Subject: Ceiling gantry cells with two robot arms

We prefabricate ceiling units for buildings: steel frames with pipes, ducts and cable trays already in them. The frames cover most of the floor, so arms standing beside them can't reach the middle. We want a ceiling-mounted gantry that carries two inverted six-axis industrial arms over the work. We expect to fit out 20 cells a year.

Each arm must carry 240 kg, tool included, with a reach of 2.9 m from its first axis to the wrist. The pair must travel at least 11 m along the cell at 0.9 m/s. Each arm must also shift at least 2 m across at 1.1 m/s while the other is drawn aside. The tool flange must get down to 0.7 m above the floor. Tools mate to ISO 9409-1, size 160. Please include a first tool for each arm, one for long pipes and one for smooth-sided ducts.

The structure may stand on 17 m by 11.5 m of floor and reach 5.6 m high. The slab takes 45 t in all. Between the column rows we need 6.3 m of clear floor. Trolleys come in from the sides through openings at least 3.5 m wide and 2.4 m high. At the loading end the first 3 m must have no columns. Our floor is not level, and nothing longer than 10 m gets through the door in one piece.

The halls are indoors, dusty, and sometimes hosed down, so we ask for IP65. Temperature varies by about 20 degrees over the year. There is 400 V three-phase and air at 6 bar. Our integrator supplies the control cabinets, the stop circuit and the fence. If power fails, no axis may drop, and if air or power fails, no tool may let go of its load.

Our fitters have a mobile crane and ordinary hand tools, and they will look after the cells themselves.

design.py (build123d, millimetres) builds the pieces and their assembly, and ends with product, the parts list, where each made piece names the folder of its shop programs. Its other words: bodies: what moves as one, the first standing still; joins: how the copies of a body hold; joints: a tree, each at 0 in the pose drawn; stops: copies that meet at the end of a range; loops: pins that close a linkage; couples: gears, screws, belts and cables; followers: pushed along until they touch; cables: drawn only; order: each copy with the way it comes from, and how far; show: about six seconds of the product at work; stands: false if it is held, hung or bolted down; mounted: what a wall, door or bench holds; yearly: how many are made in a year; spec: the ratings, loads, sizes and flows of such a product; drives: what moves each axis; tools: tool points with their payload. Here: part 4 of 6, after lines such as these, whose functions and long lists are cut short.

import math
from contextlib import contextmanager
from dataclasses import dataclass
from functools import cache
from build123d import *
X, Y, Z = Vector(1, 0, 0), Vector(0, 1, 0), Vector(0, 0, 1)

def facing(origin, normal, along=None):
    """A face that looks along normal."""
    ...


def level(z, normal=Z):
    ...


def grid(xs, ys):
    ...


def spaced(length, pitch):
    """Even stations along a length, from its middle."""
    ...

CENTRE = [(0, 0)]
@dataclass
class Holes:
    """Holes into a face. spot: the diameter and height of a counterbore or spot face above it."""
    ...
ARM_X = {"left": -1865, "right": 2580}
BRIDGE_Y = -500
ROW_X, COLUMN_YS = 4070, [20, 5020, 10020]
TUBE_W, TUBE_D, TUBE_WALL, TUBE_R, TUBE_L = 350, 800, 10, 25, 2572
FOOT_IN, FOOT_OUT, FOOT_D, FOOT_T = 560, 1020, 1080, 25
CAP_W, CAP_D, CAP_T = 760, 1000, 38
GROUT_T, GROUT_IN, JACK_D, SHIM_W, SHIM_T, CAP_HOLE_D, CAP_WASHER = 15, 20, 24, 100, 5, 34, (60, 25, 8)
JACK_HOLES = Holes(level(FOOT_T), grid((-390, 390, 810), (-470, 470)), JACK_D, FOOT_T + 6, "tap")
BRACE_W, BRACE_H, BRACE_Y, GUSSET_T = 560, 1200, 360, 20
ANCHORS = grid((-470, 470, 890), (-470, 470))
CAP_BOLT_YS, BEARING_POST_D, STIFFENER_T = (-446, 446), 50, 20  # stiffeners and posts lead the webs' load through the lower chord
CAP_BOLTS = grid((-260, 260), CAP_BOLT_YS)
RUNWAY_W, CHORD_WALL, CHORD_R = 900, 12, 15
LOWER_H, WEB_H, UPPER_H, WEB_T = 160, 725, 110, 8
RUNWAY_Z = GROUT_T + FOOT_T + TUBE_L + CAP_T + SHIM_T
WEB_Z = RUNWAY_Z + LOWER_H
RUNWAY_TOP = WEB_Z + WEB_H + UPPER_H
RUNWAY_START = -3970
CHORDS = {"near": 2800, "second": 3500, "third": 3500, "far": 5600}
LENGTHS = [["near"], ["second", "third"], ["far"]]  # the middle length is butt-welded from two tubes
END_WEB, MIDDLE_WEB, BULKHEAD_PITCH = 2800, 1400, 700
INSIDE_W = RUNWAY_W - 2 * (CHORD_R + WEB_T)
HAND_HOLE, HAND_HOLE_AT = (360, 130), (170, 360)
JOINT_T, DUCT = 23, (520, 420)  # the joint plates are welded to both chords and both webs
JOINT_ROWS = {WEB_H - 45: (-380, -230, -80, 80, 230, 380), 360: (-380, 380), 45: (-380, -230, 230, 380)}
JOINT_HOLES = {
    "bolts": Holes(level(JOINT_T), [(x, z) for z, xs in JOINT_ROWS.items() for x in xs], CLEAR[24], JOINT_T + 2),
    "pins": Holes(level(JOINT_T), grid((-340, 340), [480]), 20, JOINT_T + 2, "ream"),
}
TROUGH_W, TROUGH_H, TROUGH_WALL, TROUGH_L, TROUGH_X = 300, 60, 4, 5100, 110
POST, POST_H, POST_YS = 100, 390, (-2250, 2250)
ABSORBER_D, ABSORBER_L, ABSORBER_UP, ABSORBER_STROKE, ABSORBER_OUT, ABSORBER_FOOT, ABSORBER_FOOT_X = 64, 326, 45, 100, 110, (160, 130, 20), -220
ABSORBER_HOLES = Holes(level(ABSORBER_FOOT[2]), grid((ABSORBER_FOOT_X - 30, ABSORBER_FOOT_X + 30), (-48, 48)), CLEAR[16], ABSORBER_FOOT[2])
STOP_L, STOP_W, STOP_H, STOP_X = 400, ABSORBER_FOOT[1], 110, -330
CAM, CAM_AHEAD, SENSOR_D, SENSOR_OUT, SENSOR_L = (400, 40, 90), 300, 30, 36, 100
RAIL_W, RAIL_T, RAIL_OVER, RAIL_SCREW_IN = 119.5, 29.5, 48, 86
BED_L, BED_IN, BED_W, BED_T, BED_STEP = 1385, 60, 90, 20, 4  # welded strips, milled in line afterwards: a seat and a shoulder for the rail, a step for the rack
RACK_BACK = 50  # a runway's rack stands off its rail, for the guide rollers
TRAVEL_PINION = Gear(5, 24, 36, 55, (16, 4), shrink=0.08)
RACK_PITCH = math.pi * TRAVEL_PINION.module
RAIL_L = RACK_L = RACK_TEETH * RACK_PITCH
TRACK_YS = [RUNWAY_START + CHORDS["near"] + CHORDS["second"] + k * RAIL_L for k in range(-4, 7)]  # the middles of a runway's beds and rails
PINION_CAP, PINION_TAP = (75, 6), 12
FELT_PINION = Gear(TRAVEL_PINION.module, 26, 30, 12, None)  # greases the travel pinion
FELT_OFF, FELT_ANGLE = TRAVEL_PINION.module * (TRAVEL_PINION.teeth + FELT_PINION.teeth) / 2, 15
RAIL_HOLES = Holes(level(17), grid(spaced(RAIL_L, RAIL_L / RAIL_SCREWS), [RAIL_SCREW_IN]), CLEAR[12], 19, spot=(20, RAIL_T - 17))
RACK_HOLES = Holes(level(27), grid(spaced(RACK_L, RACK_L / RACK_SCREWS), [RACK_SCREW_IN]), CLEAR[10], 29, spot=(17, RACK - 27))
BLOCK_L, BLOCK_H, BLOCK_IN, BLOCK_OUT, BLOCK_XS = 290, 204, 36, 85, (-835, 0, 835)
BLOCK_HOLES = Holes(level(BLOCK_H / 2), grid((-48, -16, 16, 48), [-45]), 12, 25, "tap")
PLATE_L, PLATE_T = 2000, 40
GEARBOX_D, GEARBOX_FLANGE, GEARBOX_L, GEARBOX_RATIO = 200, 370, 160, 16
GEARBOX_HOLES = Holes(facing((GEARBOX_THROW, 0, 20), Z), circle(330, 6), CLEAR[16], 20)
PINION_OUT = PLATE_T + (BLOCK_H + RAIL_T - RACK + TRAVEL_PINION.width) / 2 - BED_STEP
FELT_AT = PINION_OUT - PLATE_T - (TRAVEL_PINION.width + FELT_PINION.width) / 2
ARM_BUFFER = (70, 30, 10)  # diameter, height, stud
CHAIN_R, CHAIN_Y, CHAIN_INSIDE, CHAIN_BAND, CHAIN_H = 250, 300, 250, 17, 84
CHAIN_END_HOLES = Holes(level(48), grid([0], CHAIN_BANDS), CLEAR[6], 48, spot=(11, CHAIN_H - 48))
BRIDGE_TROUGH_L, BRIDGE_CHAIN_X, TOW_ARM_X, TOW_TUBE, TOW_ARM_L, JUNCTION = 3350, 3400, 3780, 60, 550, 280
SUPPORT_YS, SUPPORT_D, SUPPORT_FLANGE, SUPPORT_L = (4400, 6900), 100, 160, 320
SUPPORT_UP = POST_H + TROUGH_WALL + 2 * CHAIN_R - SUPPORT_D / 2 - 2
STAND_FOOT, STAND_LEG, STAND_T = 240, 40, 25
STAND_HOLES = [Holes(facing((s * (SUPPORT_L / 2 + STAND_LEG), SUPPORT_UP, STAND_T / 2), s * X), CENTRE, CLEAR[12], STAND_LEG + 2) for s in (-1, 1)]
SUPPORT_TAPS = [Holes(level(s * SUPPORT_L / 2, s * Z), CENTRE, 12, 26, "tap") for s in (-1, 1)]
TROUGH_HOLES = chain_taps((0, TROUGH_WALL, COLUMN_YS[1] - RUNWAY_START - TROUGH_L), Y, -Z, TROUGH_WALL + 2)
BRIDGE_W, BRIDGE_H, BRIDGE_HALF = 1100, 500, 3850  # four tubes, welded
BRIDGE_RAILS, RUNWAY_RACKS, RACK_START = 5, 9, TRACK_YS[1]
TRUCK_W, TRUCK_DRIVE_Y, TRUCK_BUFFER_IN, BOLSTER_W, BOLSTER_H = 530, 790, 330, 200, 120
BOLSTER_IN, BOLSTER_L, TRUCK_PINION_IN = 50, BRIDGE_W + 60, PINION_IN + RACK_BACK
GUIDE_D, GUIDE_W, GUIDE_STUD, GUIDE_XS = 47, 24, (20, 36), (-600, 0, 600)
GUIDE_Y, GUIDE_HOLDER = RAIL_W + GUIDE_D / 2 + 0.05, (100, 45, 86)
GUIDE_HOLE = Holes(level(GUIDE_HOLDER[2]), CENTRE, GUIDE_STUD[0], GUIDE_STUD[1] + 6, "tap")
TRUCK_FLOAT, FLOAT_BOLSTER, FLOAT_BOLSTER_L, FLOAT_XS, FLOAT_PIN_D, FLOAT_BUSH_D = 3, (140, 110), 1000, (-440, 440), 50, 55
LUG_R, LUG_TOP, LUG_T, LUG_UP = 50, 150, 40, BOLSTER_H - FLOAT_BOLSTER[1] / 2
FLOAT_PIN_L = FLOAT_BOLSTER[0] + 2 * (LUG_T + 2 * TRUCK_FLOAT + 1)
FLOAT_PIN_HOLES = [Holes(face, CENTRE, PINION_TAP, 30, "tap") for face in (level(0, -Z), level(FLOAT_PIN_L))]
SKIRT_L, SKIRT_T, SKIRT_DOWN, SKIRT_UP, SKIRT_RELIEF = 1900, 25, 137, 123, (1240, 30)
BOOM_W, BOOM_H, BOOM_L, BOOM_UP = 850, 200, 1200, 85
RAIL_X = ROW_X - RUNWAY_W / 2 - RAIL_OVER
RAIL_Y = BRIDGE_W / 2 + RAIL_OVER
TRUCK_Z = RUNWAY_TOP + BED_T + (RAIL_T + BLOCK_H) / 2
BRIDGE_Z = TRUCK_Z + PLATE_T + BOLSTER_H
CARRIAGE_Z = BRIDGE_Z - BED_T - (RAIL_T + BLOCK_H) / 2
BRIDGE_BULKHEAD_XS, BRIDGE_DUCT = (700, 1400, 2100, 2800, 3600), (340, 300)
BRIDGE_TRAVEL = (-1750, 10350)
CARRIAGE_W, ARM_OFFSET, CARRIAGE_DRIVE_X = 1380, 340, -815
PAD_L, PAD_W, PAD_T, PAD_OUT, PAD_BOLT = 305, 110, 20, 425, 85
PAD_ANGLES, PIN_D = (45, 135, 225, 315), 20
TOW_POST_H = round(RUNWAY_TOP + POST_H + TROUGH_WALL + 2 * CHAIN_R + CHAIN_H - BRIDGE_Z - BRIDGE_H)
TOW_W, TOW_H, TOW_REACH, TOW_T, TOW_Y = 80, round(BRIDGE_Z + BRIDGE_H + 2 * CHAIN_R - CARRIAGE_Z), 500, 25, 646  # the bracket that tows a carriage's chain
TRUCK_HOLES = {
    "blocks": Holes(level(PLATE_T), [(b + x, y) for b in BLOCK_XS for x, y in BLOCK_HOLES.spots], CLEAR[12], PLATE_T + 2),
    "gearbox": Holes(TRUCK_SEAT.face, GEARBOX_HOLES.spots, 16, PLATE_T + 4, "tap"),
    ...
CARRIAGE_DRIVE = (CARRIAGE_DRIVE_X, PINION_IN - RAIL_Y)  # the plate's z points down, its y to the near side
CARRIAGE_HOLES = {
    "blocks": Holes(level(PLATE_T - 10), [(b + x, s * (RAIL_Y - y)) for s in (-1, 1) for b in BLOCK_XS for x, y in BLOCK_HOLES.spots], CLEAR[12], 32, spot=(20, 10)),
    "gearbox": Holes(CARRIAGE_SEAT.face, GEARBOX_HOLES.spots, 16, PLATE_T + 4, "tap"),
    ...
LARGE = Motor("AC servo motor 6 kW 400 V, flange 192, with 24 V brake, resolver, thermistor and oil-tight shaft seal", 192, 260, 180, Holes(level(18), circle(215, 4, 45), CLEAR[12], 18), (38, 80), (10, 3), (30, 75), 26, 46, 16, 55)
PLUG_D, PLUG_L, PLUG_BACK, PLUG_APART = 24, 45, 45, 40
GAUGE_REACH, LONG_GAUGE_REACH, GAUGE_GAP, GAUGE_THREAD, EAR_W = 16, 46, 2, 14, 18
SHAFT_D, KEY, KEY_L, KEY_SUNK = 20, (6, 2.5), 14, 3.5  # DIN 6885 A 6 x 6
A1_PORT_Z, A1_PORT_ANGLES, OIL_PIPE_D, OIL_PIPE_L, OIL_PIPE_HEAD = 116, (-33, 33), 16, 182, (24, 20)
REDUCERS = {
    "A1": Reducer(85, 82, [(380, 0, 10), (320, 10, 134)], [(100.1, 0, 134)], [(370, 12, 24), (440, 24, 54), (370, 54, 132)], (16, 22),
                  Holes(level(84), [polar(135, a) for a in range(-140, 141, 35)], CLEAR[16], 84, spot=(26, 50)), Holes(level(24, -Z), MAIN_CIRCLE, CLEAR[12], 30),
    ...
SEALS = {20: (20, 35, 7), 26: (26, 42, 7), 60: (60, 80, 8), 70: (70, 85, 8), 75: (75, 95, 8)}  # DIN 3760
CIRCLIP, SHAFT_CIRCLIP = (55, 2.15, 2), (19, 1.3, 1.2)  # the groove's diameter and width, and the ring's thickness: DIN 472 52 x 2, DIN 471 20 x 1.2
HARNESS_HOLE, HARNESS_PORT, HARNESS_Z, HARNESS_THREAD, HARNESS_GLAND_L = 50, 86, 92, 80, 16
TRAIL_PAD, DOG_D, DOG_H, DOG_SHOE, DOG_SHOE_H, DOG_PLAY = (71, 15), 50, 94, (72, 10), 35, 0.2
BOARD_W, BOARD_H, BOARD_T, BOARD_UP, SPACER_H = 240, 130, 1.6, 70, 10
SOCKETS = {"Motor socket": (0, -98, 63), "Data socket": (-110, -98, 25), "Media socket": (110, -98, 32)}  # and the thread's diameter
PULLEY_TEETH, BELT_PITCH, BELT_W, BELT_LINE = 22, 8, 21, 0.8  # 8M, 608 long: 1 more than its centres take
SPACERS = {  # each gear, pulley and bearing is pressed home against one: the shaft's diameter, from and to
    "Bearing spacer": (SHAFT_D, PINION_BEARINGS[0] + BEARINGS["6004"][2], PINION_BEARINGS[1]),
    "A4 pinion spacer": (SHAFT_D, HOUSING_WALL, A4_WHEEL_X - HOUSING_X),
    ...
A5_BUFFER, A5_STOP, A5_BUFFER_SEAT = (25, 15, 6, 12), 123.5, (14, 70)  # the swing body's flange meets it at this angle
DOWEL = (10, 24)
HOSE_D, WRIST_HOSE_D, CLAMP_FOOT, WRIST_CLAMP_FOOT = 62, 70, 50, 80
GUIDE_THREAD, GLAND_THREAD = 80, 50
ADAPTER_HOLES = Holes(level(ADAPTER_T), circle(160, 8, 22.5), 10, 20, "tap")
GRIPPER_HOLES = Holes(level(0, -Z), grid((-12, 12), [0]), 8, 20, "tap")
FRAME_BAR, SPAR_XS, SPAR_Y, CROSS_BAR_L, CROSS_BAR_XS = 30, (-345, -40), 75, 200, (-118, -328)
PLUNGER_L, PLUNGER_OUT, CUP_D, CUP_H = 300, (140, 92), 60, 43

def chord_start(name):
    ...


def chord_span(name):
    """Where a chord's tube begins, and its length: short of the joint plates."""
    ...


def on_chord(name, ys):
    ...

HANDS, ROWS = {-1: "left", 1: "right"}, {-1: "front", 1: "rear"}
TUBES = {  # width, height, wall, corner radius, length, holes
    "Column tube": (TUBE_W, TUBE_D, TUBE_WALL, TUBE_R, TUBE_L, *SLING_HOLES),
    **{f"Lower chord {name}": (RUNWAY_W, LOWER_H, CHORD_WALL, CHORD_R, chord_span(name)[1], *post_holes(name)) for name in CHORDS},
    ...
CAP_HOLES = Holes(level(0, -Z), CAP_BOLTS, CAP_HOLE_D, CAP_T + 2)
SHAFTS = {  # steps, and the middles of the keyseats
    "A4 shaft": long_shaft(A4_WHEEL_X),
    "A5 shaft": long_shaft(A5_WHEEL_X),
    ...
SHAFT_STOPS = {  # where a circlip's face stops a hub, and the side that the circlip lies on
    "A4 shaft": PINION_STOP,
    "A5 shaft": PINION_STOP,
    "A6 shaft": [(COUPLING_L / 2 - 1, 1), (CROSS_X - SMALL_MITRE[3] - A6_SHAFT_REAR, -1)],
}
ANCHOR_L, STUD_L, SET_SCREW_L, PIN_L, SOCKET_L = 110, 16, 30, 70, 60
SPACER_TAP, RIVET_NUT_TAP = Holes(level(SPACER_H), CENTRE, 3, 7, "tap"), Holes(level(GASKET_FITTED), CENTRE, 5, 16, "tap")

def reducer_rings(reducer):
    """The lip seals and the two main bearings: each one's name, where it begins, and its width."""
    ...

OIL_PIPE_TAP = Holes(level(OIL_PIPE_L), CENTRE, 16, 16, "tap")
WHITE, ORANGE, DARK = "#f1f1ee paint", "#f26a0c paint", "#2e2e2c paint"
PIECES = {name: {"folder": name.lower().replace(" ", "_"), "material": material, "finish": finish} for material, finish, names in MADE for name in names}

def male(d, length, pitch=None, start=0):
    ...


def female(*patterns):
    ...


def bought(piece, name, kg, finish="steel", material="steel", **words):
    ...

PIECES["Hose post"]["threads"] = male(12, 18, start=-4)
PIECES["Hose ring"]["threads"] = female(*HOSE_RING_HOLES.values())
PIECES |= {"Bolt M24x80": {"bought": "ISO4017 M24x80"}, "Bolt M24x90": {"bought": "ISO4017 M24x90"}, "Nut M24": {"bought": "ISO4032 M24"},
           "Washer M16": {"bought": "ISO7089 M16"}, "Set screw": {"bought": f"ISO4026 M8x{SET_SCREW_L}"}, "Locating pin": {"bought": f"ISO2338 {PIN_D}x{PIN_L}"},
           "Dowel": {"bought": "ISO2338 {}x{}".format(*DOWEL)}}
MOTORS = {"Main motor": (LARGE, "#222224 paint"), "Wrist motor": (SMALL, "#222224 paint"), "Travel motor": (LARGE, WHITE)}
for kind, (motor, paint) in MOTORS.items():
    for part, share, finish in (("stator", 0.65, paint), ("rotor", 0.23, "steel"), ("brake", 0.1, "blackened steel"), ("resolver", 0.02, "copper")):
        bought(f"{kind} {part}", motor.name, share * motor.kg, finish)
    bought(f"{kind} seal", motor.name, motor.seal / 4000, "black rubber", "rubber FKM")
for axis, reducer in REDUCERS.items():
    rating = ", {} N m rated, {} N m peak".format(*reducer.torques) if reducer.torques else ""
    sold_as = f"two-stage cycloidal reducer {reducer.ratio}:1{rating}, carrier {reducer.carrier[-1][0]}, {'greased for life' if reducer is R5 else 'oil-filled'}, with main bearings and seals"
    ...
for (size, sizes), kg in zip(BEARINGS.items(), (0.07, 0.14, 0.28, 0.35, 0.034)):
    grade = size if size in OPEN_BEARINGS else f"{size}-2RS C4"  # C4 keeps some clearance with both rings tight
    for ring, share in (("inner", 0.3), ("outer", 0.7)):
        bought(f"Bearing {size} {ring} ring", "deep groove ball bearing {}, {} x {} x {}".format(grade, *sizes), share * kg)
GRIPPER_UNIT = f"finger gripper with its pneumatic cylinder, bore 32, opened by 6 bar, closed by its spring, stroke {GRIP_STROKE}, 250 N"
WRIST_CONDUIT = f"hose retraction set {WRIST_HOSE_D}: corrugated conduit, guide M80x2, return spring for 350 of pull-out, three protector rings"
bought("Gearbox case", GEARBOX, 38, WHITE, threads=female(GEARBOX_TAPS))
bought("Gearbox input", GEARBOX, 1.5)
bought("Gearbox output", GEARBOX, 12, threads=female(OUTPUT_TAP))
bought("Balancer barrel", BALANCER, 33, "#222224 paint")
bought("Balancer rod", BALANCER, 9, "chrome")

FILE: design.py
bought("Gripper body", GRIPPER_UNIT, 0.9, "aluminium", "aluminium", threads=female(GRIPPER_HOLES))
bought("Gripper jaw", GRIPPER_UNIT, 0.3, "#4a1018 paint")
bought("Roller block", f"roller block for flat rail {RAIL_T}, five rollers on eccentric pins, two wipers with grease ports, 60 kN", 34, WHITE, threads=female(BLOCK_HOLES))
bought("Guide roller", f"stud-type track roller {GUIDE_D} x {GUIDE_W}, sealed, stud M{GUIDE_STUD[0]}, 32 kN static", 0.38, threads=male(*GUIDE_STUD))
bought("Float bush", f"plain bush {FLOAT_PIN_D} x {FLOAT_BUSH_D} x {LUG_T}, steel lined with PTFE", 0.13)
bought("Anchor", "bonded anchor M36 with washer, nut and lock nut", 1.7, "blackened steel")
bought("Jack screw", f"hexagon socket set screw with flat point DIN 913 M{JACK_D} x {FOOT_T + GROUT_T}", 0.11, "zinc steel", threads=male(JACK_D, FOOT_T + GROUT_T))
bought("Grout bed", "non-shrink epoxy resin grout, poured", 48, "#55564f paint", "resin")
bought("Cap washer", "hardened clamping washer DIN 6340 {1} x {0} x {2}".format(*CAP_WASHER), 0.15, "blackened steel")
bought("Key", f"parallel key DIN6885 A 6 x 6 x {KEY_L}, steel C45", 0.004)
bought("Circlip", "bore circlip DIN 472 52 x 2", 0.009, "blackened steel", "spring steel", flexible=True)
bought("Pinion circlip", "bore circlip DIN 472 42 x 1.75", 0.006, "blackened steel", "spring steel", flexible=True)
bought("Shaft circlip", "shaft circlip DIN 471 20 x 1.2", 0.0015, "blackened steel", "spring steel")
bought("Needle bearing", "drawn cup needle bearing HK2016, 20 x 26 x 16", 0.016)
for sizes in SEALS.values():
    bought("Shaft seal {}x{}".format(*sizes), "rotary shaft seal {} x {} x {}, type A, fkm".format(*sizes), sizes[0] / 2400, "black rubber", "rubber FKM")
bought("A5 mitre pinion", "spiral mitre gear, module 2.5, 40 teeth, bore 40, hardened", 0.7)
bought("A5 mitre wheel", "spiral mitre gear, module 2.5, 40 teeth, bore 20, hardened", 0.85)
bought("A6 mitre gear", "spiral mitre gear, module 2, 28 teeth, bore 20, hardened", 0.18)
bought("Pulley", f"timing pulley 8M, {PULLEY_TEETH} teeth, {BELT_W} mm belt, one flange, bore 20, keyway", 0.38)
bought("Belt", f"timing belt 8M with carbon cord, {BELT_W} wide, endless, 608 long, 76 teeth", 0.06, "black rubber", "rubber", flexible=True)
bought("Belt tensioner", f"toothed belt idler 8M, {PULLEY_TEETH} teeth, on sealed bearings, with eccentric hub for a screw M10", 0.4)
bought("Wrist buffer", "polyurethane stop buffer {} x {}, stud M{} x {}".format(*A5_BUFFER), 0.012, "#d9861a plastic", "rubber", threads=male(*A5_BUFFER[2:]))
bought("Trailing pad", f"crush pad of pre-crushed aluminium honeycomb, 40 MPa, cut to {TRAIL_PAD[0]} x {DOG_SHOE_H}", 0.2, "aluminium", "aluminium")
bought("Buffer", "polyurethane stop buffer {} x {}, stud M{}".format(*ARM_BUFFER), 0.18, "#d9861a plastic", "rubber", threads=male(ARM_BUFFER[2], 20))
for piece in ("Travel buffer", "Carriage buffer"):  # the bridge brings 3.3 kJ to each, a carriage 2.8, with their drives pushing
    bought(piece, f"hydraulic shock absorber M{ABSORBER_D} on its foot, stroke {ABSORBER_STROKE}, 4.5 kJ", 9, "blackened steel")
FELT = f"felt lubricating pinion, module {TRAVEL_PINION.module}, {FELT_PINION.teeth} teeth, on a drilled axle with stud M12"
bought("Felt pinion", FELT, 0.12, "#8a8578 plastic", "felt")
bought("Felt axle", FELT, 0.48, threads=male(12, 20))
bought("Travel sensor", "inductive safety switch M30x1.5 with its nut, range 15, 24 V 1 W", 0.2, "nickel", "brass", threads=male(SENSOR_D, PLATE_T + SENSOR_OUT))
bought("Chain bracket", f"end bracket with strain relief of an energy chain {CHAIN_INSIDE} x 56, bend radius {CHAIN_R}, with shelf and separators for 20 leads", 0.9, "black plastic", "PA6-GF30")
bought("Support roller", f"flanged support roller {SUPPORT_D} for an energy chain, on sealed ball bearings, axle tapped M12", 4, WHITE, "PA6", threads=female(*SUPPORT_TAPS))
bought("Diamond pin", f"diamond locating pin {PIN_D} m6 x {PIN_L}, hardened", 0.15)
bought("Diamond dowel", "diamond locating pin {} x {}, shank m6, head e8, hardened".format(*DOWEL), 0.011)
bought("Lubricator", "automatic lubricator for rack and rails, four outlets, 24 V 5 W, stud M16", 2.5, WHITE, "aluminium", threads=male(16, STUD_L))
bought("Signal lamp", "LED signal lamp 24 V 3 W, stud M16", 0.5, "white plastic", "PC", threads=male(16, STUD_L))
bought("Junction box", f"steel terminal box {JUNCTION} x {JUNCTION} x 150 with weld lugs and cable entry frames, 690 V 63 A", 6, WHITE)
bought("Oil plug", "magnetic oil plug M16 with sealing ring, hexagon socket 8", 0.025, threads=male(16, 12))
bought("Oil pipe", f"oil filler extension {OIL_PIPE_L} long, M12 male with sealing ring, M16 female", 0.25, "zinc steel", threads=male(12, 12) + female(OIL_PIPE_TAP))
for piece, reach in (("Gauge cartridge", GAUGE_REACH), ("Long gauge cartridge", LONG_GAUGE_REACH)):
    bought(piece, f"zeroing gauge cartridge M8 with cap and sprung pin, reach {reach}, stroke 5", 0.018, threads=male(8, GAUGE_THREAD))
bought("Board spacer", f"self-clinching blind standoff M3 x {SPACER_H}, knurled", 0.003, threads=female(SPACER_TAP))
bought("Rivet nut", "closed-end blind rivet nut M5, knurled, with a seal under its flat head", 0.003, threads=female(RIVET_NUT_TAP))
bought("Earth stud", "earth stud M8 with lug and nuts", 0.025, "brass", "brass", threads=male(8, 12))
bought("Harness clamp", f"hose clamp {HOSE_D} on a post, stud M12", 0.35, "black plastic", "PA6-GF30", threads=male(12, 14))
bought("Hose clamp", f"hose clamp {HOSE_D}, stud M12", 0.25, "black plastic", "PA6-GF30", threads=male(12, 14))
bought("Wrist hose clamp", f"hose clamp {WRIST_HOSE_D}, stud M12", 0.7, "black plastic", "PA6-GF30", threads=male(12, 14))
bought("Hose protector", WRIST_CONDUIT, 0.09, "black plastic", "PA6")
bought("Wrist conduit", WRIST_CONDUIT, 0.8, "#9a9a9a plastic", "PA6")
bought("Hose guide", WRIST_CONDUIT, 0.13, "black plastic", "PA6", threads=male(80, 12, 2))
bought("Return spring", WRIST_CONDUIT, 0.13, "zinc steel", "spring steel")
bought("Guide nut", "ring nut M80x2", 0.009, "black plastic", "PA6", threads=[{"male": False, "d": 80, "pitch": 2, "from": [0, 0, 0], "to": [0, 0, 6]}])
bought("Gland washer", "sealing washer M50, nbr", 0.003, "black rubber", "rubber NBR")
bought("Guide washer", "sealing washer M80, nbr", 0.004, "black rubber", "rubber NBR")
bought("Hose gland", "corrugated hose gland M50x1.5", 0.12, "black plastic", "PA6", threads=male(50, 12, 1.5))
for socket, rating in zip(SOCKETS, ("6 motors and brakes, 630 V 70 A", "data and 24 V 2 A", "air 10 bar and tool signals")):
    d = SOCKETS[socket][2]
    bought(socket, f"keyed circular panel connector M{d}x1.5, IP67 to its panel, {rating}", d / 200, "nickel", "brass", threads=male(d, 12, 1.5))
for d in (GLAND_THREAD, *(d for _, _, d in SOCKETS.values())):
    bought(f"Lock nut M{d}", f"lock nut M{d}x1.5", d / 1500, "nickel", "brass", threads=[{"male": False, "d": d, "pitch": 1.5, "from": [0, 0, 0], "to": [0, 0, 6]}])
bought("Harness gland", "split cable gland M80x2, IP66, with a sealing insert and strain relief for 13 leads", 0.15, "black plastic", "PA6", threads=male(HARNESS_THREAD, 12, 2))
bought("Lock nut M12", "thin lock nut M12", 0.012, threads=female(Holes(level(6), CENTRE, 12, 6, "tap")))
bought("Changer master", "tool changer, robot side, ISO 9409-1-160, fail-safe ball lock, 6 bar, with two locating pins and lock sensor", 5.5, DARK, "aluminium")
bought("Changer adapter", "tool changer, tool side, size 160, with its air and signal module and three 3/2 valves", 2.4, "aluminium", "aluminium", threads=female(ADAPTER_HOLES))
for length, out in zip(("Long", "Short"), PLUNGER_OUT):
    bought(f"{length} plunger", f"spring plunger M16 for a suction cup, G1/4, {out} out", 0.35,
           threads=male(16, FRAME_BAR + 12) + [{"male": False, "d": 13.16, "pitch": 1.337, "from": [0, 0, out], "to": [0, 0, out - 11]}])
bought("Suction cup", "bellows suction cup 60 mm, 1.5 folds, red silicone, on a G1/4 male fitting, 95 N", 0.044, "#d8101c plastic", "silicone", threads=male(13.16, 9.5, 1.337))
bought("Ejector", "vacuum ejector with normally open valve, non-return valve and vacuum switch, 6 bar, 24 V 2 W", 0.3, "black plastic", "aluminium")


# ================================ Places, joints and order of assembly ================================

PLACES, BODIES, JOINS, STEPS = {}, {"frame": []}, [], [[]]
JOINTS, COUPLES, FOLLOWERS, DRIVES, LOOPS, STOPS, TOOLS, CABLES = [], [], [], [], [], [], [], []
WORLD, CHAIN_ENDS = Location(), {}


def frame(origin, normal=Z, along=None):
    return facing(origin, normal, along).location


def point(at, *xyz):
    return (at * Pos(*xyz)).position


def way(at, local=Z):
    return point(at, *local) - at.position


def copy(piece, body, at):
    PLACES.setdefault(piece, []).append(at)
    name = f"{piece}-{len(PLACES[piece])}"
    BODIES.setdefault(body, []).append(name)
    return name


def step(names, at, local=Z, travel=300, **words):
    STEPS[-1].append({"put": list(names), **(words or {"from": way(at, local), "travel": travel} if STEPS[-1] else {})})


def put(piece, body, at, local=Z, travel=300, **joins):
    """One copy, which comes in along one of its own axes; joins are given as weld=[copies], press=[copies] and so on."""
    name = copy(piece, body, at)
    step([name], at, local, travel)
    JOINS.extend([name, other, how] for how, others in joins.items() for other in others)
    return name


def put_all(piece, body, places, local=Z, travel=300, **joins):
    names = [copy(piece, body, at) for at in places]
    step(names, places[0], local, travel)
    JOINS.extend([name, other, how] for name in names for how, others in joins.items() for other in others)
    return names


@contextmanager
def group(at, local=Z, travel=400):
    """What is built aside, and then comes in as one."""
    name = f"group {sum(map(len, PLACES.values()))}.{len(STEPS)}"
    STEPS.append([])
    yield
    steps, first = STEPS.pop(), not STEPS[-1]
    STEPS[-1] += [{"group": name, "steps": steps}, {"put": ["@" + name], **({} if first else {"from": way(at, local), "travel": travel})}]


def cap_screw(d, length):
    PIECES[f"Screw M{d}x{length}"] = {"bought": f"ISO4762 M{d}x{length}", "finish": "blackened steel"}
    return f"Screw M{d}x{length}"


def screws(d, length, body, places, travel=300):
    return put_all(cap_screw(d, length), body, places, travel=travel)


def put_round(piece, body, places, middle, lift):
    """A ring of screws, each brought in from the side and then lowered into its hole."""
    for at in places:
        out = (at.position - middle.position).project_to_plane(Plane((0, 0, 0), z_dir=way(at)))
        step([copy(piece, body, at)], at, path=[way(at) * lift, out])


def bearing(size, inner_body, outer_body, at, local=Z, shaft=None, seat=None):
    rings = copy(f"Bearing {size} inner ring", inner_body, at), copy(f"Bearing {size} outer ring", outer_body, at)
    step(rings, at, local)
    JOINS.extend([ring, other, "press"] for ring, other in zip(rings, (shaft, seat)) if other)
    return rings


def shaft_seal(d, body, at, seat, oil=1):
    """A seal that stands on its place and comes in along z; oil is the side that it holds back."""
    _, outside, width = SEALS[d]
    put(f"Shaft seal {d}x{outside}", body, at if oil > 0 else at * frame((0, 0, width), -Z), oil * Z, press=[seat])


def key_place(shaft_piece, at, end):
    (outside, _), seats = SHAFTS[shaft_piece]
    return at * frame((outside[0][0] / 2 - KEY_SUNK, 0, seats[end]), X, Z)


def key(shaft_piece, shaft, body, at, end):
    return put("Key", body, key_place(shaft_piece, at, end), travel=150, press=[shaft])  # tight in a P9 seat, drawn size on size


def spacer(name, body, at, local=Z):
    put(name, body, at * Pos(0, 0, SPACERS[name][1]), local)


def shaft_circlip(shaft_piece, shaft, body, at, k, local=Z):
    z, side = SHAFT_STOPS[shaft_piece][k]
    put("Shaft circlip", body, at * Pos(0, 0, min(z, z + side * SHAFT_CIRCLIP[2])), local, snap=[shaft])


def push_fit(hub, shaft):
    JOINS.append([hub, shaft, "press"])  # a keyed push fit at a motor, with each side in its own bearings


def joint(name, on, moves, at, local=Z, kind="hinge", **words):
    JOINTS.append({"name": name, "type": kind, "on": on, "moves": moves, "at": at.position, "axis": way(at, local), **words})


def geared(body, on, at, drive, ratio, between, **words):
    """A body that turns about the z axis of its place, and follows another joint."""
    joint(body, on, body, at)
    COUPLES.append({"follows": body, "drive": drive, **({"ratio": ratio} if ratio else {}), "between": between, **words})


def motor_unit(kind, body, rotor_body, at, plugs_turn=0, key_turn=0):
    """A servo motor; gives its stator, its rotor and the ends of its power and resolver cables."""
    motor, case = MOTORS[kind][0], at * Rot(0, 0, plugs_turn)
    fixed = [copy(f"{kind} {part}", body, case) for part in ("stator", "brake", "resolver", "seal")]
    rotor = copy(f"{kind} rotor", rotor_body, at * Rot(0, 0, key_turn))
    step([*fixed, rotor], at)
    ends = [via(body, case, (motor.square / 2 + d / 2 - 2, s * PLUG_APART / 2, motor.length - PLUG_BACK), -Z) for s, d in ((-1, motor.plug), (1, PLUG_D))]
    return fixed[0], rotor, ends


def motor_screws(motor, body, at, travel=400):
    screws(*((12, 40) if motor is LARGE else (8, 25)), body, motor.holes.places(at), travel)


def reducer_unit(axis, case, carrier, shaft, local):
    """A reducer; case, carrier and shaft are each (body, place). With no shaft, that is supplied loose and fitted up on the bench."""
    reducer = REDUCERS[axis]
    names = [copy(f"{axis} reducer {part}", *where) for part, where in (("case", case), ("carrier", carrier), ("input", shaft)) if where]
    rings = [copy(f"{axis} {part}", case[0], case[1] * Pos(0, 0, z)) for part, z, _ in reducer_rings(reducer)]
    if reducer.sealed:
        rings.append(copy(f"{axis} input seal", *carrier))
    step(names + rings, case[1], local)
    for holes in reducer.oil:
        if reducer.gallery:
            put("Oil pipe", case[0], *holes.places(case[1]))
        put("Oil plug", case[0], *holes.places(case[1], OIL_PIPE_L if reducer.gallery else 0), travel=60)
    if reducer.ear:
        put("Gauge cartridge", case[0], *reducer.ear.hole.places(case[1]), travel=80)
    return names


def via(body, at, xyz, heading):
    return [body, point(at, *xyz), way(at, Vector(heading).normalized())]


def cable(d, *through, finish="black rubber"):
    CABLES.append({"d": d, "finish": finish, "through": list(through)})


# Gantry

def build_column(at):
    with group(at, travel=500):
        foot = put("Foot plate", "frame", at)
        inner = put("Column tube", "frame", at * Pos(-TUBE_W / 2, 0, FOOT_T), weld=[foot])
        outer = put("Column tube", "frame", at * Pos(TUBE_W / 2, 0, FOOT_T), X, 900, weld=[foot, inner])
        cap = put("Cap plate", "frame", at * Pos(0, 0, FOOT_T + TUBE_L), weld=[inner, outer])

        def upright(x, y, z, out, up=Z):
            return at * frame((x, y, z), out.cross(up), out) * Pos(0, 0, -GUSSET_T / 2)

        for s in (-1, 1):
            brace = put("Brace", "frame", upright(TUBE_W, s * BRACE_Y, FOOT_T, X), X, 800, weld=[foot, outer])
            put("Foot gusset", "frame", upright(-TUBE_W, s * BRACE_Y, FOOT_T, -X), X, weld=[foot, inner])
            put("Foot gusset", "frame", upright(TUBE_W + 405, s * (BRACE_Y + GUSSET_T / 2), FOOT_T, s * Y), X, weld=[foot, brace])
            for x, post in ((35 - TUBE_W, inner), (TUBE_W - 35, outer)):
                put("Foot gusset", "frame", upright(x, s * TUBE_D / 2, FOOT_T, s * Y), X, weld=[foot, post])
                put("Cap gusset", "frame", upright(x, s * TUBE_D / 2, FOOT_T + TUBE_L, s * Y, -Z), X, weld=[cap, post])
        put_all("Jack screw", "frame", JACK_HOLES.places(at), travel=60)
    anchors = put_all("Anchor", "frame", [at * Pos(*spot) for spot in ANCHORS], travel=200)
    step([grout := copy("Grout bed", "frame", at)], at, in_place="poured")
    JOINS.append([grout, foot, "glue"])
    put_all("Cap shim", "frame", [at * frame((x, y, FOOT_T + TUBE_L + CAP_T), Z, Y * y) for x, y in CAP_BOLTS])
    return [foot, *anchors]


def runway_track(side, y=0):
    """On a runway's rail seat, at the rail's edge; y points out of the cell."""
    return frame((side * RAIL_X, y, RUNWAY_TOP + BED_T), Z, -side * Y)


def build_runway_length(side, chords):
    """Gives its upper chords by their names, and its joint plates by the y of their faces."""
    x, start = side * ROW_X, chord_start(chords[0])
    length = sum(CHORDS[name] for name in chords)
    lower, upper, across = [], [], {}
    for name in chords:
        lower.append(put(f"Lower chord {name}", "frame", frame((x, chord_span(name)[0], RUNWAY_Z + LOWER_H / 2), Y, -X), Y, weld=lower[-1:]))
        for y in on_chord(name, COLUMN_YS):
            put_all("Bearing post", "frame", [Pos(x + dx, y + dy, RUNWAY_Z) for dx, dy in CAP_BOLTS], weld=lower[-1:])
            for dy in CAP_BOLT_YS:
                across[y + dy] = put("Bearing stiffener", "frame", frame((x, y + dy + STIFFENER_T / 2, WEB_Z), -Y), Y, weld=lower[-1:])

    def below(y):
        return [lower[0 if y < start + length / 2 else -1]]

    for y in (start + length / 2 + station for station in spaced(length, BULKHEAD_PITCH)):
        across[y] = put("Bulkhead", "frame", frame((x, y + WEB_T / 2, WEB_Z), -Y), Y, 800, weld=below(y))
    ends = {y: put("Joint plate", "frame", frame((x, y - out * JOINT_T, WEB_Z), out * Y, -out * X), weld=below(y)) for y, out in ((start, -1), (start + length, 1))}
    plates = [("End web" if length > END_WEB else "Near web", start + length - END_WEB / 2, -1), ("End web", start + END_WEB / 2, 1), ("Middle web", start + length / 2, 1)]
    webs = [(y, put(piece, "frame", frame((x + face * (INSIDE_W + WEB_T) / 2, y, WEB_Z), turn * X, turn * Y) * Pos(0, 0, -WEB_T / 2), face * turn * Z,
                    weld=below(y) + [plate for at, plate in (across | ends).items() if abs(at - y) <= (MIDDLE_WEB if piece == "Middle web" else END_WEB) / 2]))
            for face in (-1, 1) for piece, y, turn in plates[:math.ceil(length / END_WEB)]]
    for name in chords:
        y0, size = chord_start(name), CHORDS[name]
        at = frame((x, chord_span(name)[0], RUNWAY_TOP - UPPER_H / 2), Y, -X)
        upper.append(put(f"Upper chord {name} {HANDS[side]}", "frame", at, Y, weld=upper[-1:] + [plate for y, plate in [*webs, *ends.items()] if y0 <= y <= y0 + size]))
    for y in (y for name in chords for y in on_chord(name, TRACK_YS)):
        put("Runway bed", "frame", runway_track(side, y), weld=[chord for chord, name in zip(upper, chords) if on_chord(name, (y - 1, y + 1))])
    return dict(zip(chords, upper)), ends


def splice(x, y, plates):
    """Pins and bolts two lengths of runway together, through the hand holes."""
    def through_hand_hole(piece, spots, seat, end, back):
        names = []
        for face in (-1, 1):
            names += (row := [copy(piece, "frame", frame((x + dx, y + end * seat, WEB_Z + z), end * Y)) for dx, z in spots if dx * face > 0])
            moves = Y * end * back, Z * (HAND_HOLE_AT[1] - spots[0][1]), X * face * RUNWAY_W / 2
            step(row, WORLD, path=[move for move in moves if move.length])
        return names

    pins = through_hand_hole("Locating pin", JOINT_HOLES["pins"].spots, -PIN_L / 2, -1, HAND_HOLE_AT[0])
    JOINS.extend([pin, plate, "press"] for pin in pins for plate in plates)
    for z, xs in JOINT_ROWS.items():
        through_hand_hole("Bolt M24x90", grid(xs, [z]), JOINT_T, -1, HAND_HOLE_AT[0] + 15)
        through_hand_hole("Nut M24", grid(xs, [z]), JOINT_T, 1, HAND_HOLE_AT[0] - 30)

def lay(piece, body, track, stations):
    """A run of rail or rack, laid from its ends toward its middle."""
    places = [track * (Pos(x, RAIL_W, BED_STEP) if piece == "Rack" else Pos(x, 0)) for x in stations]
    names = [copy(piece, body, at) for at in places]
    *outer, middle = sorted(range(len(names)), key=lambda k: -abs(2 * k + 1 - len(names)))
    for k in outer:
        step([names[k]], track, path=[(places[middle].position - places[k].position).normalized() * 100, way(track) * 300])
    step([names[middle]], track)
    d, length, holes = (10, 50, RACK_HOLES) if piece == "Rack" else (12, 35, RAIL_HOLES)
    screws(d, length, body, [place for at in places for place in holes.places(at)], 100)
    return names


def absorber(piece, body, at):
    name = put(piece, body, at, travel=100)
    screws(16, 50, body, ABSORBER_HOLES.places(at), 100)
    return name


def chain_end(name, body, at):
    """An end bracket of a drag chain, which runs along its x axis."""
    put("Chain bracket", body, at)
    screws(6, 60, body, CHAIN_END_HOLES.places(at), 120)
    CHAIN_ENDS[name] = body, at * Pos(0, 0, CHAIN_H / 2)


def build_runway(side):
    """Gives its racks and its two shock absorbers."""
    x = side * ROW_X
    stop_ys = {BRIDGE_Y + travel + s * PLATE_L / 2: s for travel, s in zip(BRIDGE_TRAVEL, (-1, 1))}
    cam_ys = [BRIDGE_Y + travel + s * (CAM[0] / 2 - CAM_AHEAD) for travel, s in zip(BRIDGE_TRAVEL, (-1, 1))]
    post_ys = [RUNWAY_START + (k + 0.5) * TROUGH_L + y for k in (0, 1) for y in POST_YS]
    stands = {y: frame((x + side * TROUGH_X, y + STAND_T / 2, RUNWAY_TOP), -Y) for y in SUPPORT_YS}
    stops, posts, plates = [], [], []
    for chords in (LENGTHS[1], LENGTHS[0], LENGTHS[2]):
        with group(WORLD, travel=1600):
            upper, ends = build_runway_length(side, chords)
            plates += ends.items()
            for name, chord in upper.items():
                for y in on_chord(name, stop_ys):
                    stops.append(frame((side * (RAIL_X + TRUCK_BUFFER_IN), y, RUNWAY_TOP), Z, -stop_ys[y] * Y))
                    put("End stop", "frame", stops[-1], weld=[chord])
                for y in on_chord(name, cam_ys):
                    put("Switch cam", "frame", runway_track(side, y) * Pos(*TRUCK_HOLES["sensor"].spots[0], -BED_T), weld=[chord])
                posts += [(y, put("Trough post", "frame", Pos(x + side * TROUGH_X, y, RUNWAY_TOP), weld=[chord])) for y in on_chord(name, post_ys)]
                posts += [(y, put("Roller stand", "frame", stands[y], Y, weld=[chord])) for y in on_chord(name, stands)]
        for cap in [Pos(x, y, RUNWAY_Z - SHIM_T - CAP_T) for name in chords for y in on_chord(name, COLUMN_YS)]:
            for at in CAP_HOLES.places(cap):
                for piece, z in (("Cap washer", 0), ("Bolt M24x80", CAP_WASHER[2])):
                    step([copy(piece, "frame", at * Pos(0, 0, z))], at, path=[-Z * 100, Y * (at.position - cap.position).Y])
        for y in ends:
            if len(pair := [plate for at, plate in plates if at == y]) == 2:
                splice(x, y, pair)
    buffers = [absorber("Travel buffer", "frame", at * Pos(0, 0, STOP_H)) for at in stops]
    for y0 in (RUNWAY_START, RUNWAY_START + TROUGH_L):
        at = frame((x + side * TROUGH_X, y0, RUNWAY_TOP + POST_H), Y, -X)
        trough = put("Chain trough", "frame", at, Y, weld=[post for y, post in posts if 0 < y - y0 < TROUGH_L])
    chain_end(("runway", side), "frame", at * TROUGH_HOLES.face.location)
    put("Junction box", "frame", runway_junction(side), weld=[trough])
    for stand in stands.values():
        put("Support roller", "frame", stand * frame((0, SUPPORT_UP, STAND_T / 2), X), X)
        for holes in STAND_HOLES:
            screws(12, 60, "frame", holes.places(stand), 100)
    lay("Rail", "frame", runway_track(side), [-side * y for y in TRACK_YS])
    racks = lay("Rack", "frame", runway_track(side, RACK_START) * Pos(0, RACK_BACK), [-side * (k + 0.5) * RACK_L for k in range(RUNWAY_RACKS)])
    return racks, buffers


def runway_junction(side):
    return Pos(side * (ROW_X + TROUGH_X), RUNWAY_START + 2 * TROUGH_L - 200, RUNWAY_TOP + POST_H + TROUGH_WALL)


def bridge_junction(side):
    return Pos(side * (BRIDGE_HALF - 225), BRIDGE_Y + CHAIN_Y, BRIDGE_Z + BRIDGE_H)


class TravelDrive:
    """Gearbox, pinions and motor of one travel drive. The rack lies on the -y side of its place, and the plate's middle at the angle inward."""

    def __init__(self, name, body, at, inward, from_rack_end):
        self.name, self.body, self.at, self.case = name, body, at, at * Rot(0, 0, inward)
        self.r = TRAVEL_PINION.module * TRAVEL_PINION.teeth / 2
        self.phase = math.degrees(-from_rack_end % RACK_PITCH / self.r) - 90
        toward_felt = abs(inward - FELT_ANGLE)
        self.axle = at * Rot(0, 0, toward_felt) * frame((FELT_OFF, 0, -PLATE_T), -Z)
        self.felt_at = self.axle * Pos(0, 0, FELT_AT) * Rot(0, 0, (180 + (self.phase - toward_felt) * TRAVEL_PINION.teeth) / FELT_PINION.teeth)

    def felt_pinion(self):
        self.felt = copy("Felt pinion", f"{self.name} felt", self.felt_at)
        step([copy("Felt axle", self.body, self.axle), self.felt], self.axle)

    def build(self, travel, rack, sense):
        """Gives its motor's stator and rotor."""
        body, at, phased = self.body, self.at, self.at * Rot(0, 0, self.phase)
        pinion_body, rotor_body = f"{self.name} pinion", f"{self.name} rotor"
        with group(at):
            parts = [copy("Gearbox case", body, self.case), copy("Gearbox input", rotor_body, at), copy("Gearbox output", pinion_body, phased)]
            step(parts, at)
            pinion = put("Travel pinion", pinion_body, phased * Pos(0, 0, -PINION_OUT), -Z, press=parts[2:])
            cap = phased * frame((0, 0, -PINION_OUT), -Z)
            put("Pinion cap", pinion_body, cap)
            screws(PINION_TAP, 30, pinion_body, [cap * Pos(0, 0, PINION_CAP[1])])
        put_all("Washer M16", body, GEARBOX_HOLES.places(self.case))
        screws(16, 50, body, GEARBOX_HOLES.places(self.case, 3))
        seat = at * Pos(0, 0, GEARBOX_L)
        stator, rotor, self.ends = motor_unit("Travel motor", body, rotor_body, seat, 180 if sense > 0 else 0)
        motor_screws(LARGE, body, seat)
        push_fit(parts[1], rotor)
        geared(pinion_body, body, at, travel, -sense * math.degrees(1 / self.r), [pinion, rack])  # it runs on over all the butted lengths
        geared(rotor_body, body, seat, pinion_body, GEARBOX_RATIO, parts[1:], unit=True)
        geared(f"{self.name} felt", body, self.felt_at, pinion_body, TRAVEL_PINION.teeth / FELT_PINION.teeth, [self.felt, pinion])
        return [stator, rotor]


def rated(motor, ratio, efficiency=0.8, limits=None):
    """What a motor gives through its gears; where a reducer bears less."""
    stall, peak = limits or (round(torque * ratio * efficiency, -1) for torque in motor.torques)
    return {"rated": stall, "peak": peak, "brake": True}


TRAVEL_GAIN = GEARBOX_RATIO * 2000 / (TRAVEL_PINION.module * TRAVEL_PINION.teeth)  # N at the rack for each N m of the motor


def bridge_track(side):
    return frame((0, BRIDGE_Y + side * RAIL_Y, BRIDGE_Z - BED_T), -Z, side * X)


def truck_deck(side):
    return runway_track(side, BRIDGE_Y) * Pos(0, 0, (RAIL_T + BLOCK_H) / 2)


TRUCKS = {-1: "bridge", 1: "right truck"}
CARRIAGE_REACH = PLATE_L / 2 + ABSORBER_OUT
CARRIAGE_END = RAIL_X - BLOCK_OUT - SKIRT_T - CARRIAGE_REACH  # a carriage's middle when its absorber meets the skirt


def build_truck(side, plate_at):
    """Gives its plate, its bolster and its skirt."""
    body, deck, piece = TRUCKS[side], truck_deck(side), "Bolster" if side < 0 else "Floating bolster"
    width, height, *_, length = TUBES[piece]
    holders = [deck * frame((x, GUIDE_Y, 0), -Z) for x in GUIDE_XS]
    with group(WORLD, -Z):
        plate = put("Truck plate", body, plate_at)
        bolster = put(piece, body, deck * frame((-length / 2, BOLSTER_IN + width / 2, PLATE_T + height / 2), X), Y, weld=[plate])
        skirt = put("Truck skirt", body, deck * frame((0, -BLOCK_OUT, 0), -Y), weld=[plate])
        put_all("Guide holder", body, holders, weld=[plate])
        put_all("Guide roller", body, [place for at in holders for place in GUIDE_HOLE.places(at)])
    return plate, bolster, skirt


def float_truck(plate_at, beams):
    """Hangs the right truck on its pins, in two lugs under each of the bridge's tubes."""
    body, half = TRUCKS[1], FLOAT_BOLSTER[0] / 2
    middles = [truck_deck(1) * frame((-x, BOLSTER_IN + half, PLATE_T + FLOAT_BOLSTER[1] / 2), Y, -X) for x in FLOAT_XS]
    for middle, beam in zip(middles, beams):
        for s in (-1, 1):
            at = middle * frame((0, 0, s * (half + TRUCK_FLOAT)), s * Z, s * X)
            lug = put("Float lug", "bridge", at, -Y, weld=[beam])
            put("Float bush", "bridge", at, travel=60, press=[lug])
    plate, bolster, skirt = build_truck(1, plate_at)
    for middle, x in zip(middles, FLOAT_XS):
        at = middle * Pos(0, 0, -FLOAT_PIN_L / 2)
        put("Float pin", body, at, travel=600, press=[bolster])
        for end, in (holes.places(at) for holes in FLOAT_PIN_HOLES):
            for piece, z in (("Pinion cap", 0), (cap_screw(PINION_TAP, 30), PINION_CAP[1])):
                step([copy(piece, body, end * Pos(0, 0, z))], end, path=[way(end) * 35, Y * x])
    joint("truck float", "bridge", body, middles[0], kind="slide")
    LOOPS.append({"between": ["frame", body], "type": "slot", "at": point(truck_deck(1), 0, GUIDE_Y, -BLOCK_H / 2), "axis": Z, "along": Y})
    return plate, bolster, skirt


def build_bridge(runways):
    """Gives its racks, its skirts and its drives."""
    joint("bridge", "frame", "bridge", Pos(0, BRIDGE_Y, TRUCK_Z), Y, "slide", range=BRIDGE_TRAVEL)
    decks = {side: truck_deck(side) for side in (-1, 1)}
    plates = {-1: decks[-1], 1: decks[1] * Pos(0, 0, PLATE_T) * Rot(0, 180, 0)}
    trucks, skirts, along = {}, {}, BRIDGE_Y + TRUCK_DRIVE_Y - RACK_START
    drives = {side: TravelDrive(f"bridge {HANDS[side]}", TRUCKS[side], deck * Pos(-side * TRUCK_DRIVE_Y, TRUCK_PINION_IN, PLATE_T), 90 - 90 * side, -side * along) for side, deck in decks.items()}
    for side, deck in decks.items():
        put_all("Roller block", TRUCKS[side], [deck * Pos(x, 0, -BLOCK_H / 2) for x in BLOCK_XS], -Y)
    with group(WORLD, travel=1000):
        tubes = []
        for side, hand in HANDS.items():
            for row in ROWS:
                at = frame((0, BRIDGE_Y + row * BRIDGE_W / 4, BRIDGE_Z + BRIDGE_H / 2), side * X, -side * Y)
                tubes.append(put(f"Bridge tube {ROWS[row]} {hand}", "bridge", at, -Y, 600, weld=tubes[-2:-1] + tubes[-1:] * (row > 0)))
                for x in BRIDGE_BULKHEAD_XS:
                    put("Bridge bulkhead", "bridge", at * Pos(0, 0, x - WEB_T / 2), travel=BRIDGE_HALF - x + 100, weld=tubes[-1:])
        for row, bed, beams in ((-1, "Plain rail bed", tubes[::2]), (1, "Rail bed", tubes[1::2])):
            for x in spaced(BRIDGE_RAILS * RAIL_L, RAIL_L):
                put(bed, "bridge", bridge_track(row) * Pos(row * x, 0), weld=[beam for beam, side in zip(beams, HANDS) if side * x >= 0])
        trucks[-1], bolster, skirts[-1] = build_truck(-1, plates[-1])
        JOINS.extend([bolster, beam, "weld"] for beam in tubes[:2])
        trucks[1], _, skirts[1] = float_truck(plates[1], tubes[2:])
        for side, (front, rear) in zip(HANDS, (tubes[:2], tubes[2:])):
            put("Junction box", "bridge", bridge_junction(side), weld=[rear])
            top = frame((0, BRIDGE_Y + CHAIN_Y, BRIDGE_Z + BRIDGE_H), side * X, side * Y)
            put("Bridge trough", "bridge", top, Y, weld=[rear])
            post = put("Tow post", "bridge", top * frame((0, 0, TOW_ARM_X + TOW_TUBE / 2), Y), weld=[rear])
            put("Tow arm", "bridge", top * Pos(0, TOW_POST_H + TOW_TUBE / 2, TOW_ARM_X), Y, weld=[post])
            (sensor_x, sensor_y), = CARRIAGE_HOLES["sensor"].spots
            put("Switch cam", "bridge", frame((side * (CARRIAGE_END + CAM[0] / 2 - CAM_AHEAD) + sensor_x, BRIDGE_Y - sensor_y, BRIDGE_Z), -Z), weld=[front])
        put("Service boom", "bridge", frame((0, BRIDGE_Y - BRIDGE_W / 2, BRIDGE_Z + BOOM_UP + BOOM_H / 2), -Y), weld=tubes[::2])
        for side, drive in drives.items():
            drive.felt_pinion()
            chain_end(("truck", side), "bridge", frame((side * (ROW_X + TROUGH_X), BRIDGE_Y + CHAIN_Y, BRIDGE_Z + BRIDGE_H + TOW_POST_H), -Z, Y))
            chain_end(("bridge", side), "bridge", frame((side * BRIDGE_CHAIN_X, BRIDGE_Y + CHAIN_Y, BRIDGE_Z + BRIDGE_H), Z, -side * X))
        racks = lay("Rack", "bridge", bridge_track(1), spaced(BRIDGE_RAILS * RACK_L, RACK_L))
        for side in (-1, 1):
            lay("Rail", "bridge", bridge_track(side), spaced(BRIDGE_RAILS * RAIL_L, RAIL_L))
    motors = {}
    for side, deck in decks.items():
        screws(12, 60, TRUCKS[side], TRUCK_HOLES["blocks"].places(deck), 70)
        runway_racks, buffers = runways[side]
        STOPS.extend({"joint": "bridge", "at": at, "between": [trucks[side], buffer]} for buffer, at in zip(buffers, BRIDGE_TRAVEL))
        put("Lubricator", TRUCKS[side], *TRUCK_HOLES["lubricator"].places(plates[side]))
        put("Travel sensor", TRUCKS[side], *TRUCK_HOLES["sensor"].places(deck), travel=120)
        motors[side] = drives[side].build("bridge", runway_racks[int(along / RACK_L)], -side)
    DRIVES.append({"joint": "bridge", "by": motors[-1], "speed": 1000, **rated(LARGE, 2 * TRAVEL_GAIN, 0.9)})  # both trucks' motors, geared electronically; one is named
    return racks, skirts, drives


def build_carriage(hand, side, racks):
    """Gives its place, its shock absorbers and its drive."""
    body, x = f"{hand} carriage", ARM_X[hand] - ARM_OFFSET
    at = frame((x, BRIDGE_Y, CARRIAGE_Z), -Z)
    outward, inward = CARRIAGE_END - abs(x), ARM_X["right"] - ARM_X["left"] - 2 * CARRIAGE_REACH
    travel = (-outward, inward) if hand == "left" else (-inward, outward)
    along = x + CARRIAGE_DRIVE_X + BRIDGE_RAILS * RACK_L / 2
    drive = TravelDrive(body, body, at * Pos(*CARRIAGE_DRIVE, PLATE_T), 0, along)
    joint(body, "bridge", body, at, X, "slide", range=travel)  # up to the other carriage at rest; it follows that one further
    for row in ROWS:
        put_all("Roller block", body, [bridge_track(row) * Pos(row * x + dx, 0, RAIL_T / 2) for dx in BLOCK_XS], -Y)
    with group(at):
        plate = put("Carriage plate", body, at)
        places = [at * Pos(ARM_OFFSET, 0, PLATE_T) * Rot(0, 0, angle) * Pos(PAD_OUT, 0) for angle in PAD_ANGLES]
        put_all("Mounting pad", body, places, weld=[plate])
        pins = CARRIAGE_HOLES["pins"]
        for piece, place in zip(("Locating pin", "Diamond pin"), pins.places(at, -pins.depth)):
            put(piece, body, place * Rot(0, 0, PAD_ANGLES[0]), press=[plate])
        buffers = [absorber("Carriage buffer", body, at * CARRIAGE_HOLES[end].face.location) for end in ("left", "right")]
        drive.felt_pinion()
    screws(12, 50, body, CARRIAGE_HOLES["blocks"].places(at))
    put("Tow bracket", body, at * frame((ARM_OFFSET + TOW_T / 2, -TOW_Y, 0), -X), Y)
    screws(12, 60, body, CARRIAGE_HOLES["tow"].places(at))
    chain_end(("carriage", side), body, frame((ARM_X[hand], BRIDGE_Y + CHAIN_Y, CARRIAGE_Z + TOW_H), Z, side * X))
    put("Travel sensor", body, *CARRIAGE_HOLES["sensor"].places(at))
    put("Signal lamp", body, *CARRIAGE_HOLES["lamp"].places(at))
    by = drive.build(body, racks[int(along / RACK_L)], 1)
    DRIVES.append({"joint": body, "by": by, "speed": 1250, **rated(LARGE, TRAVEL_GAIN, 0.9)})
    return at, list(zip(travel, buffers)), drive
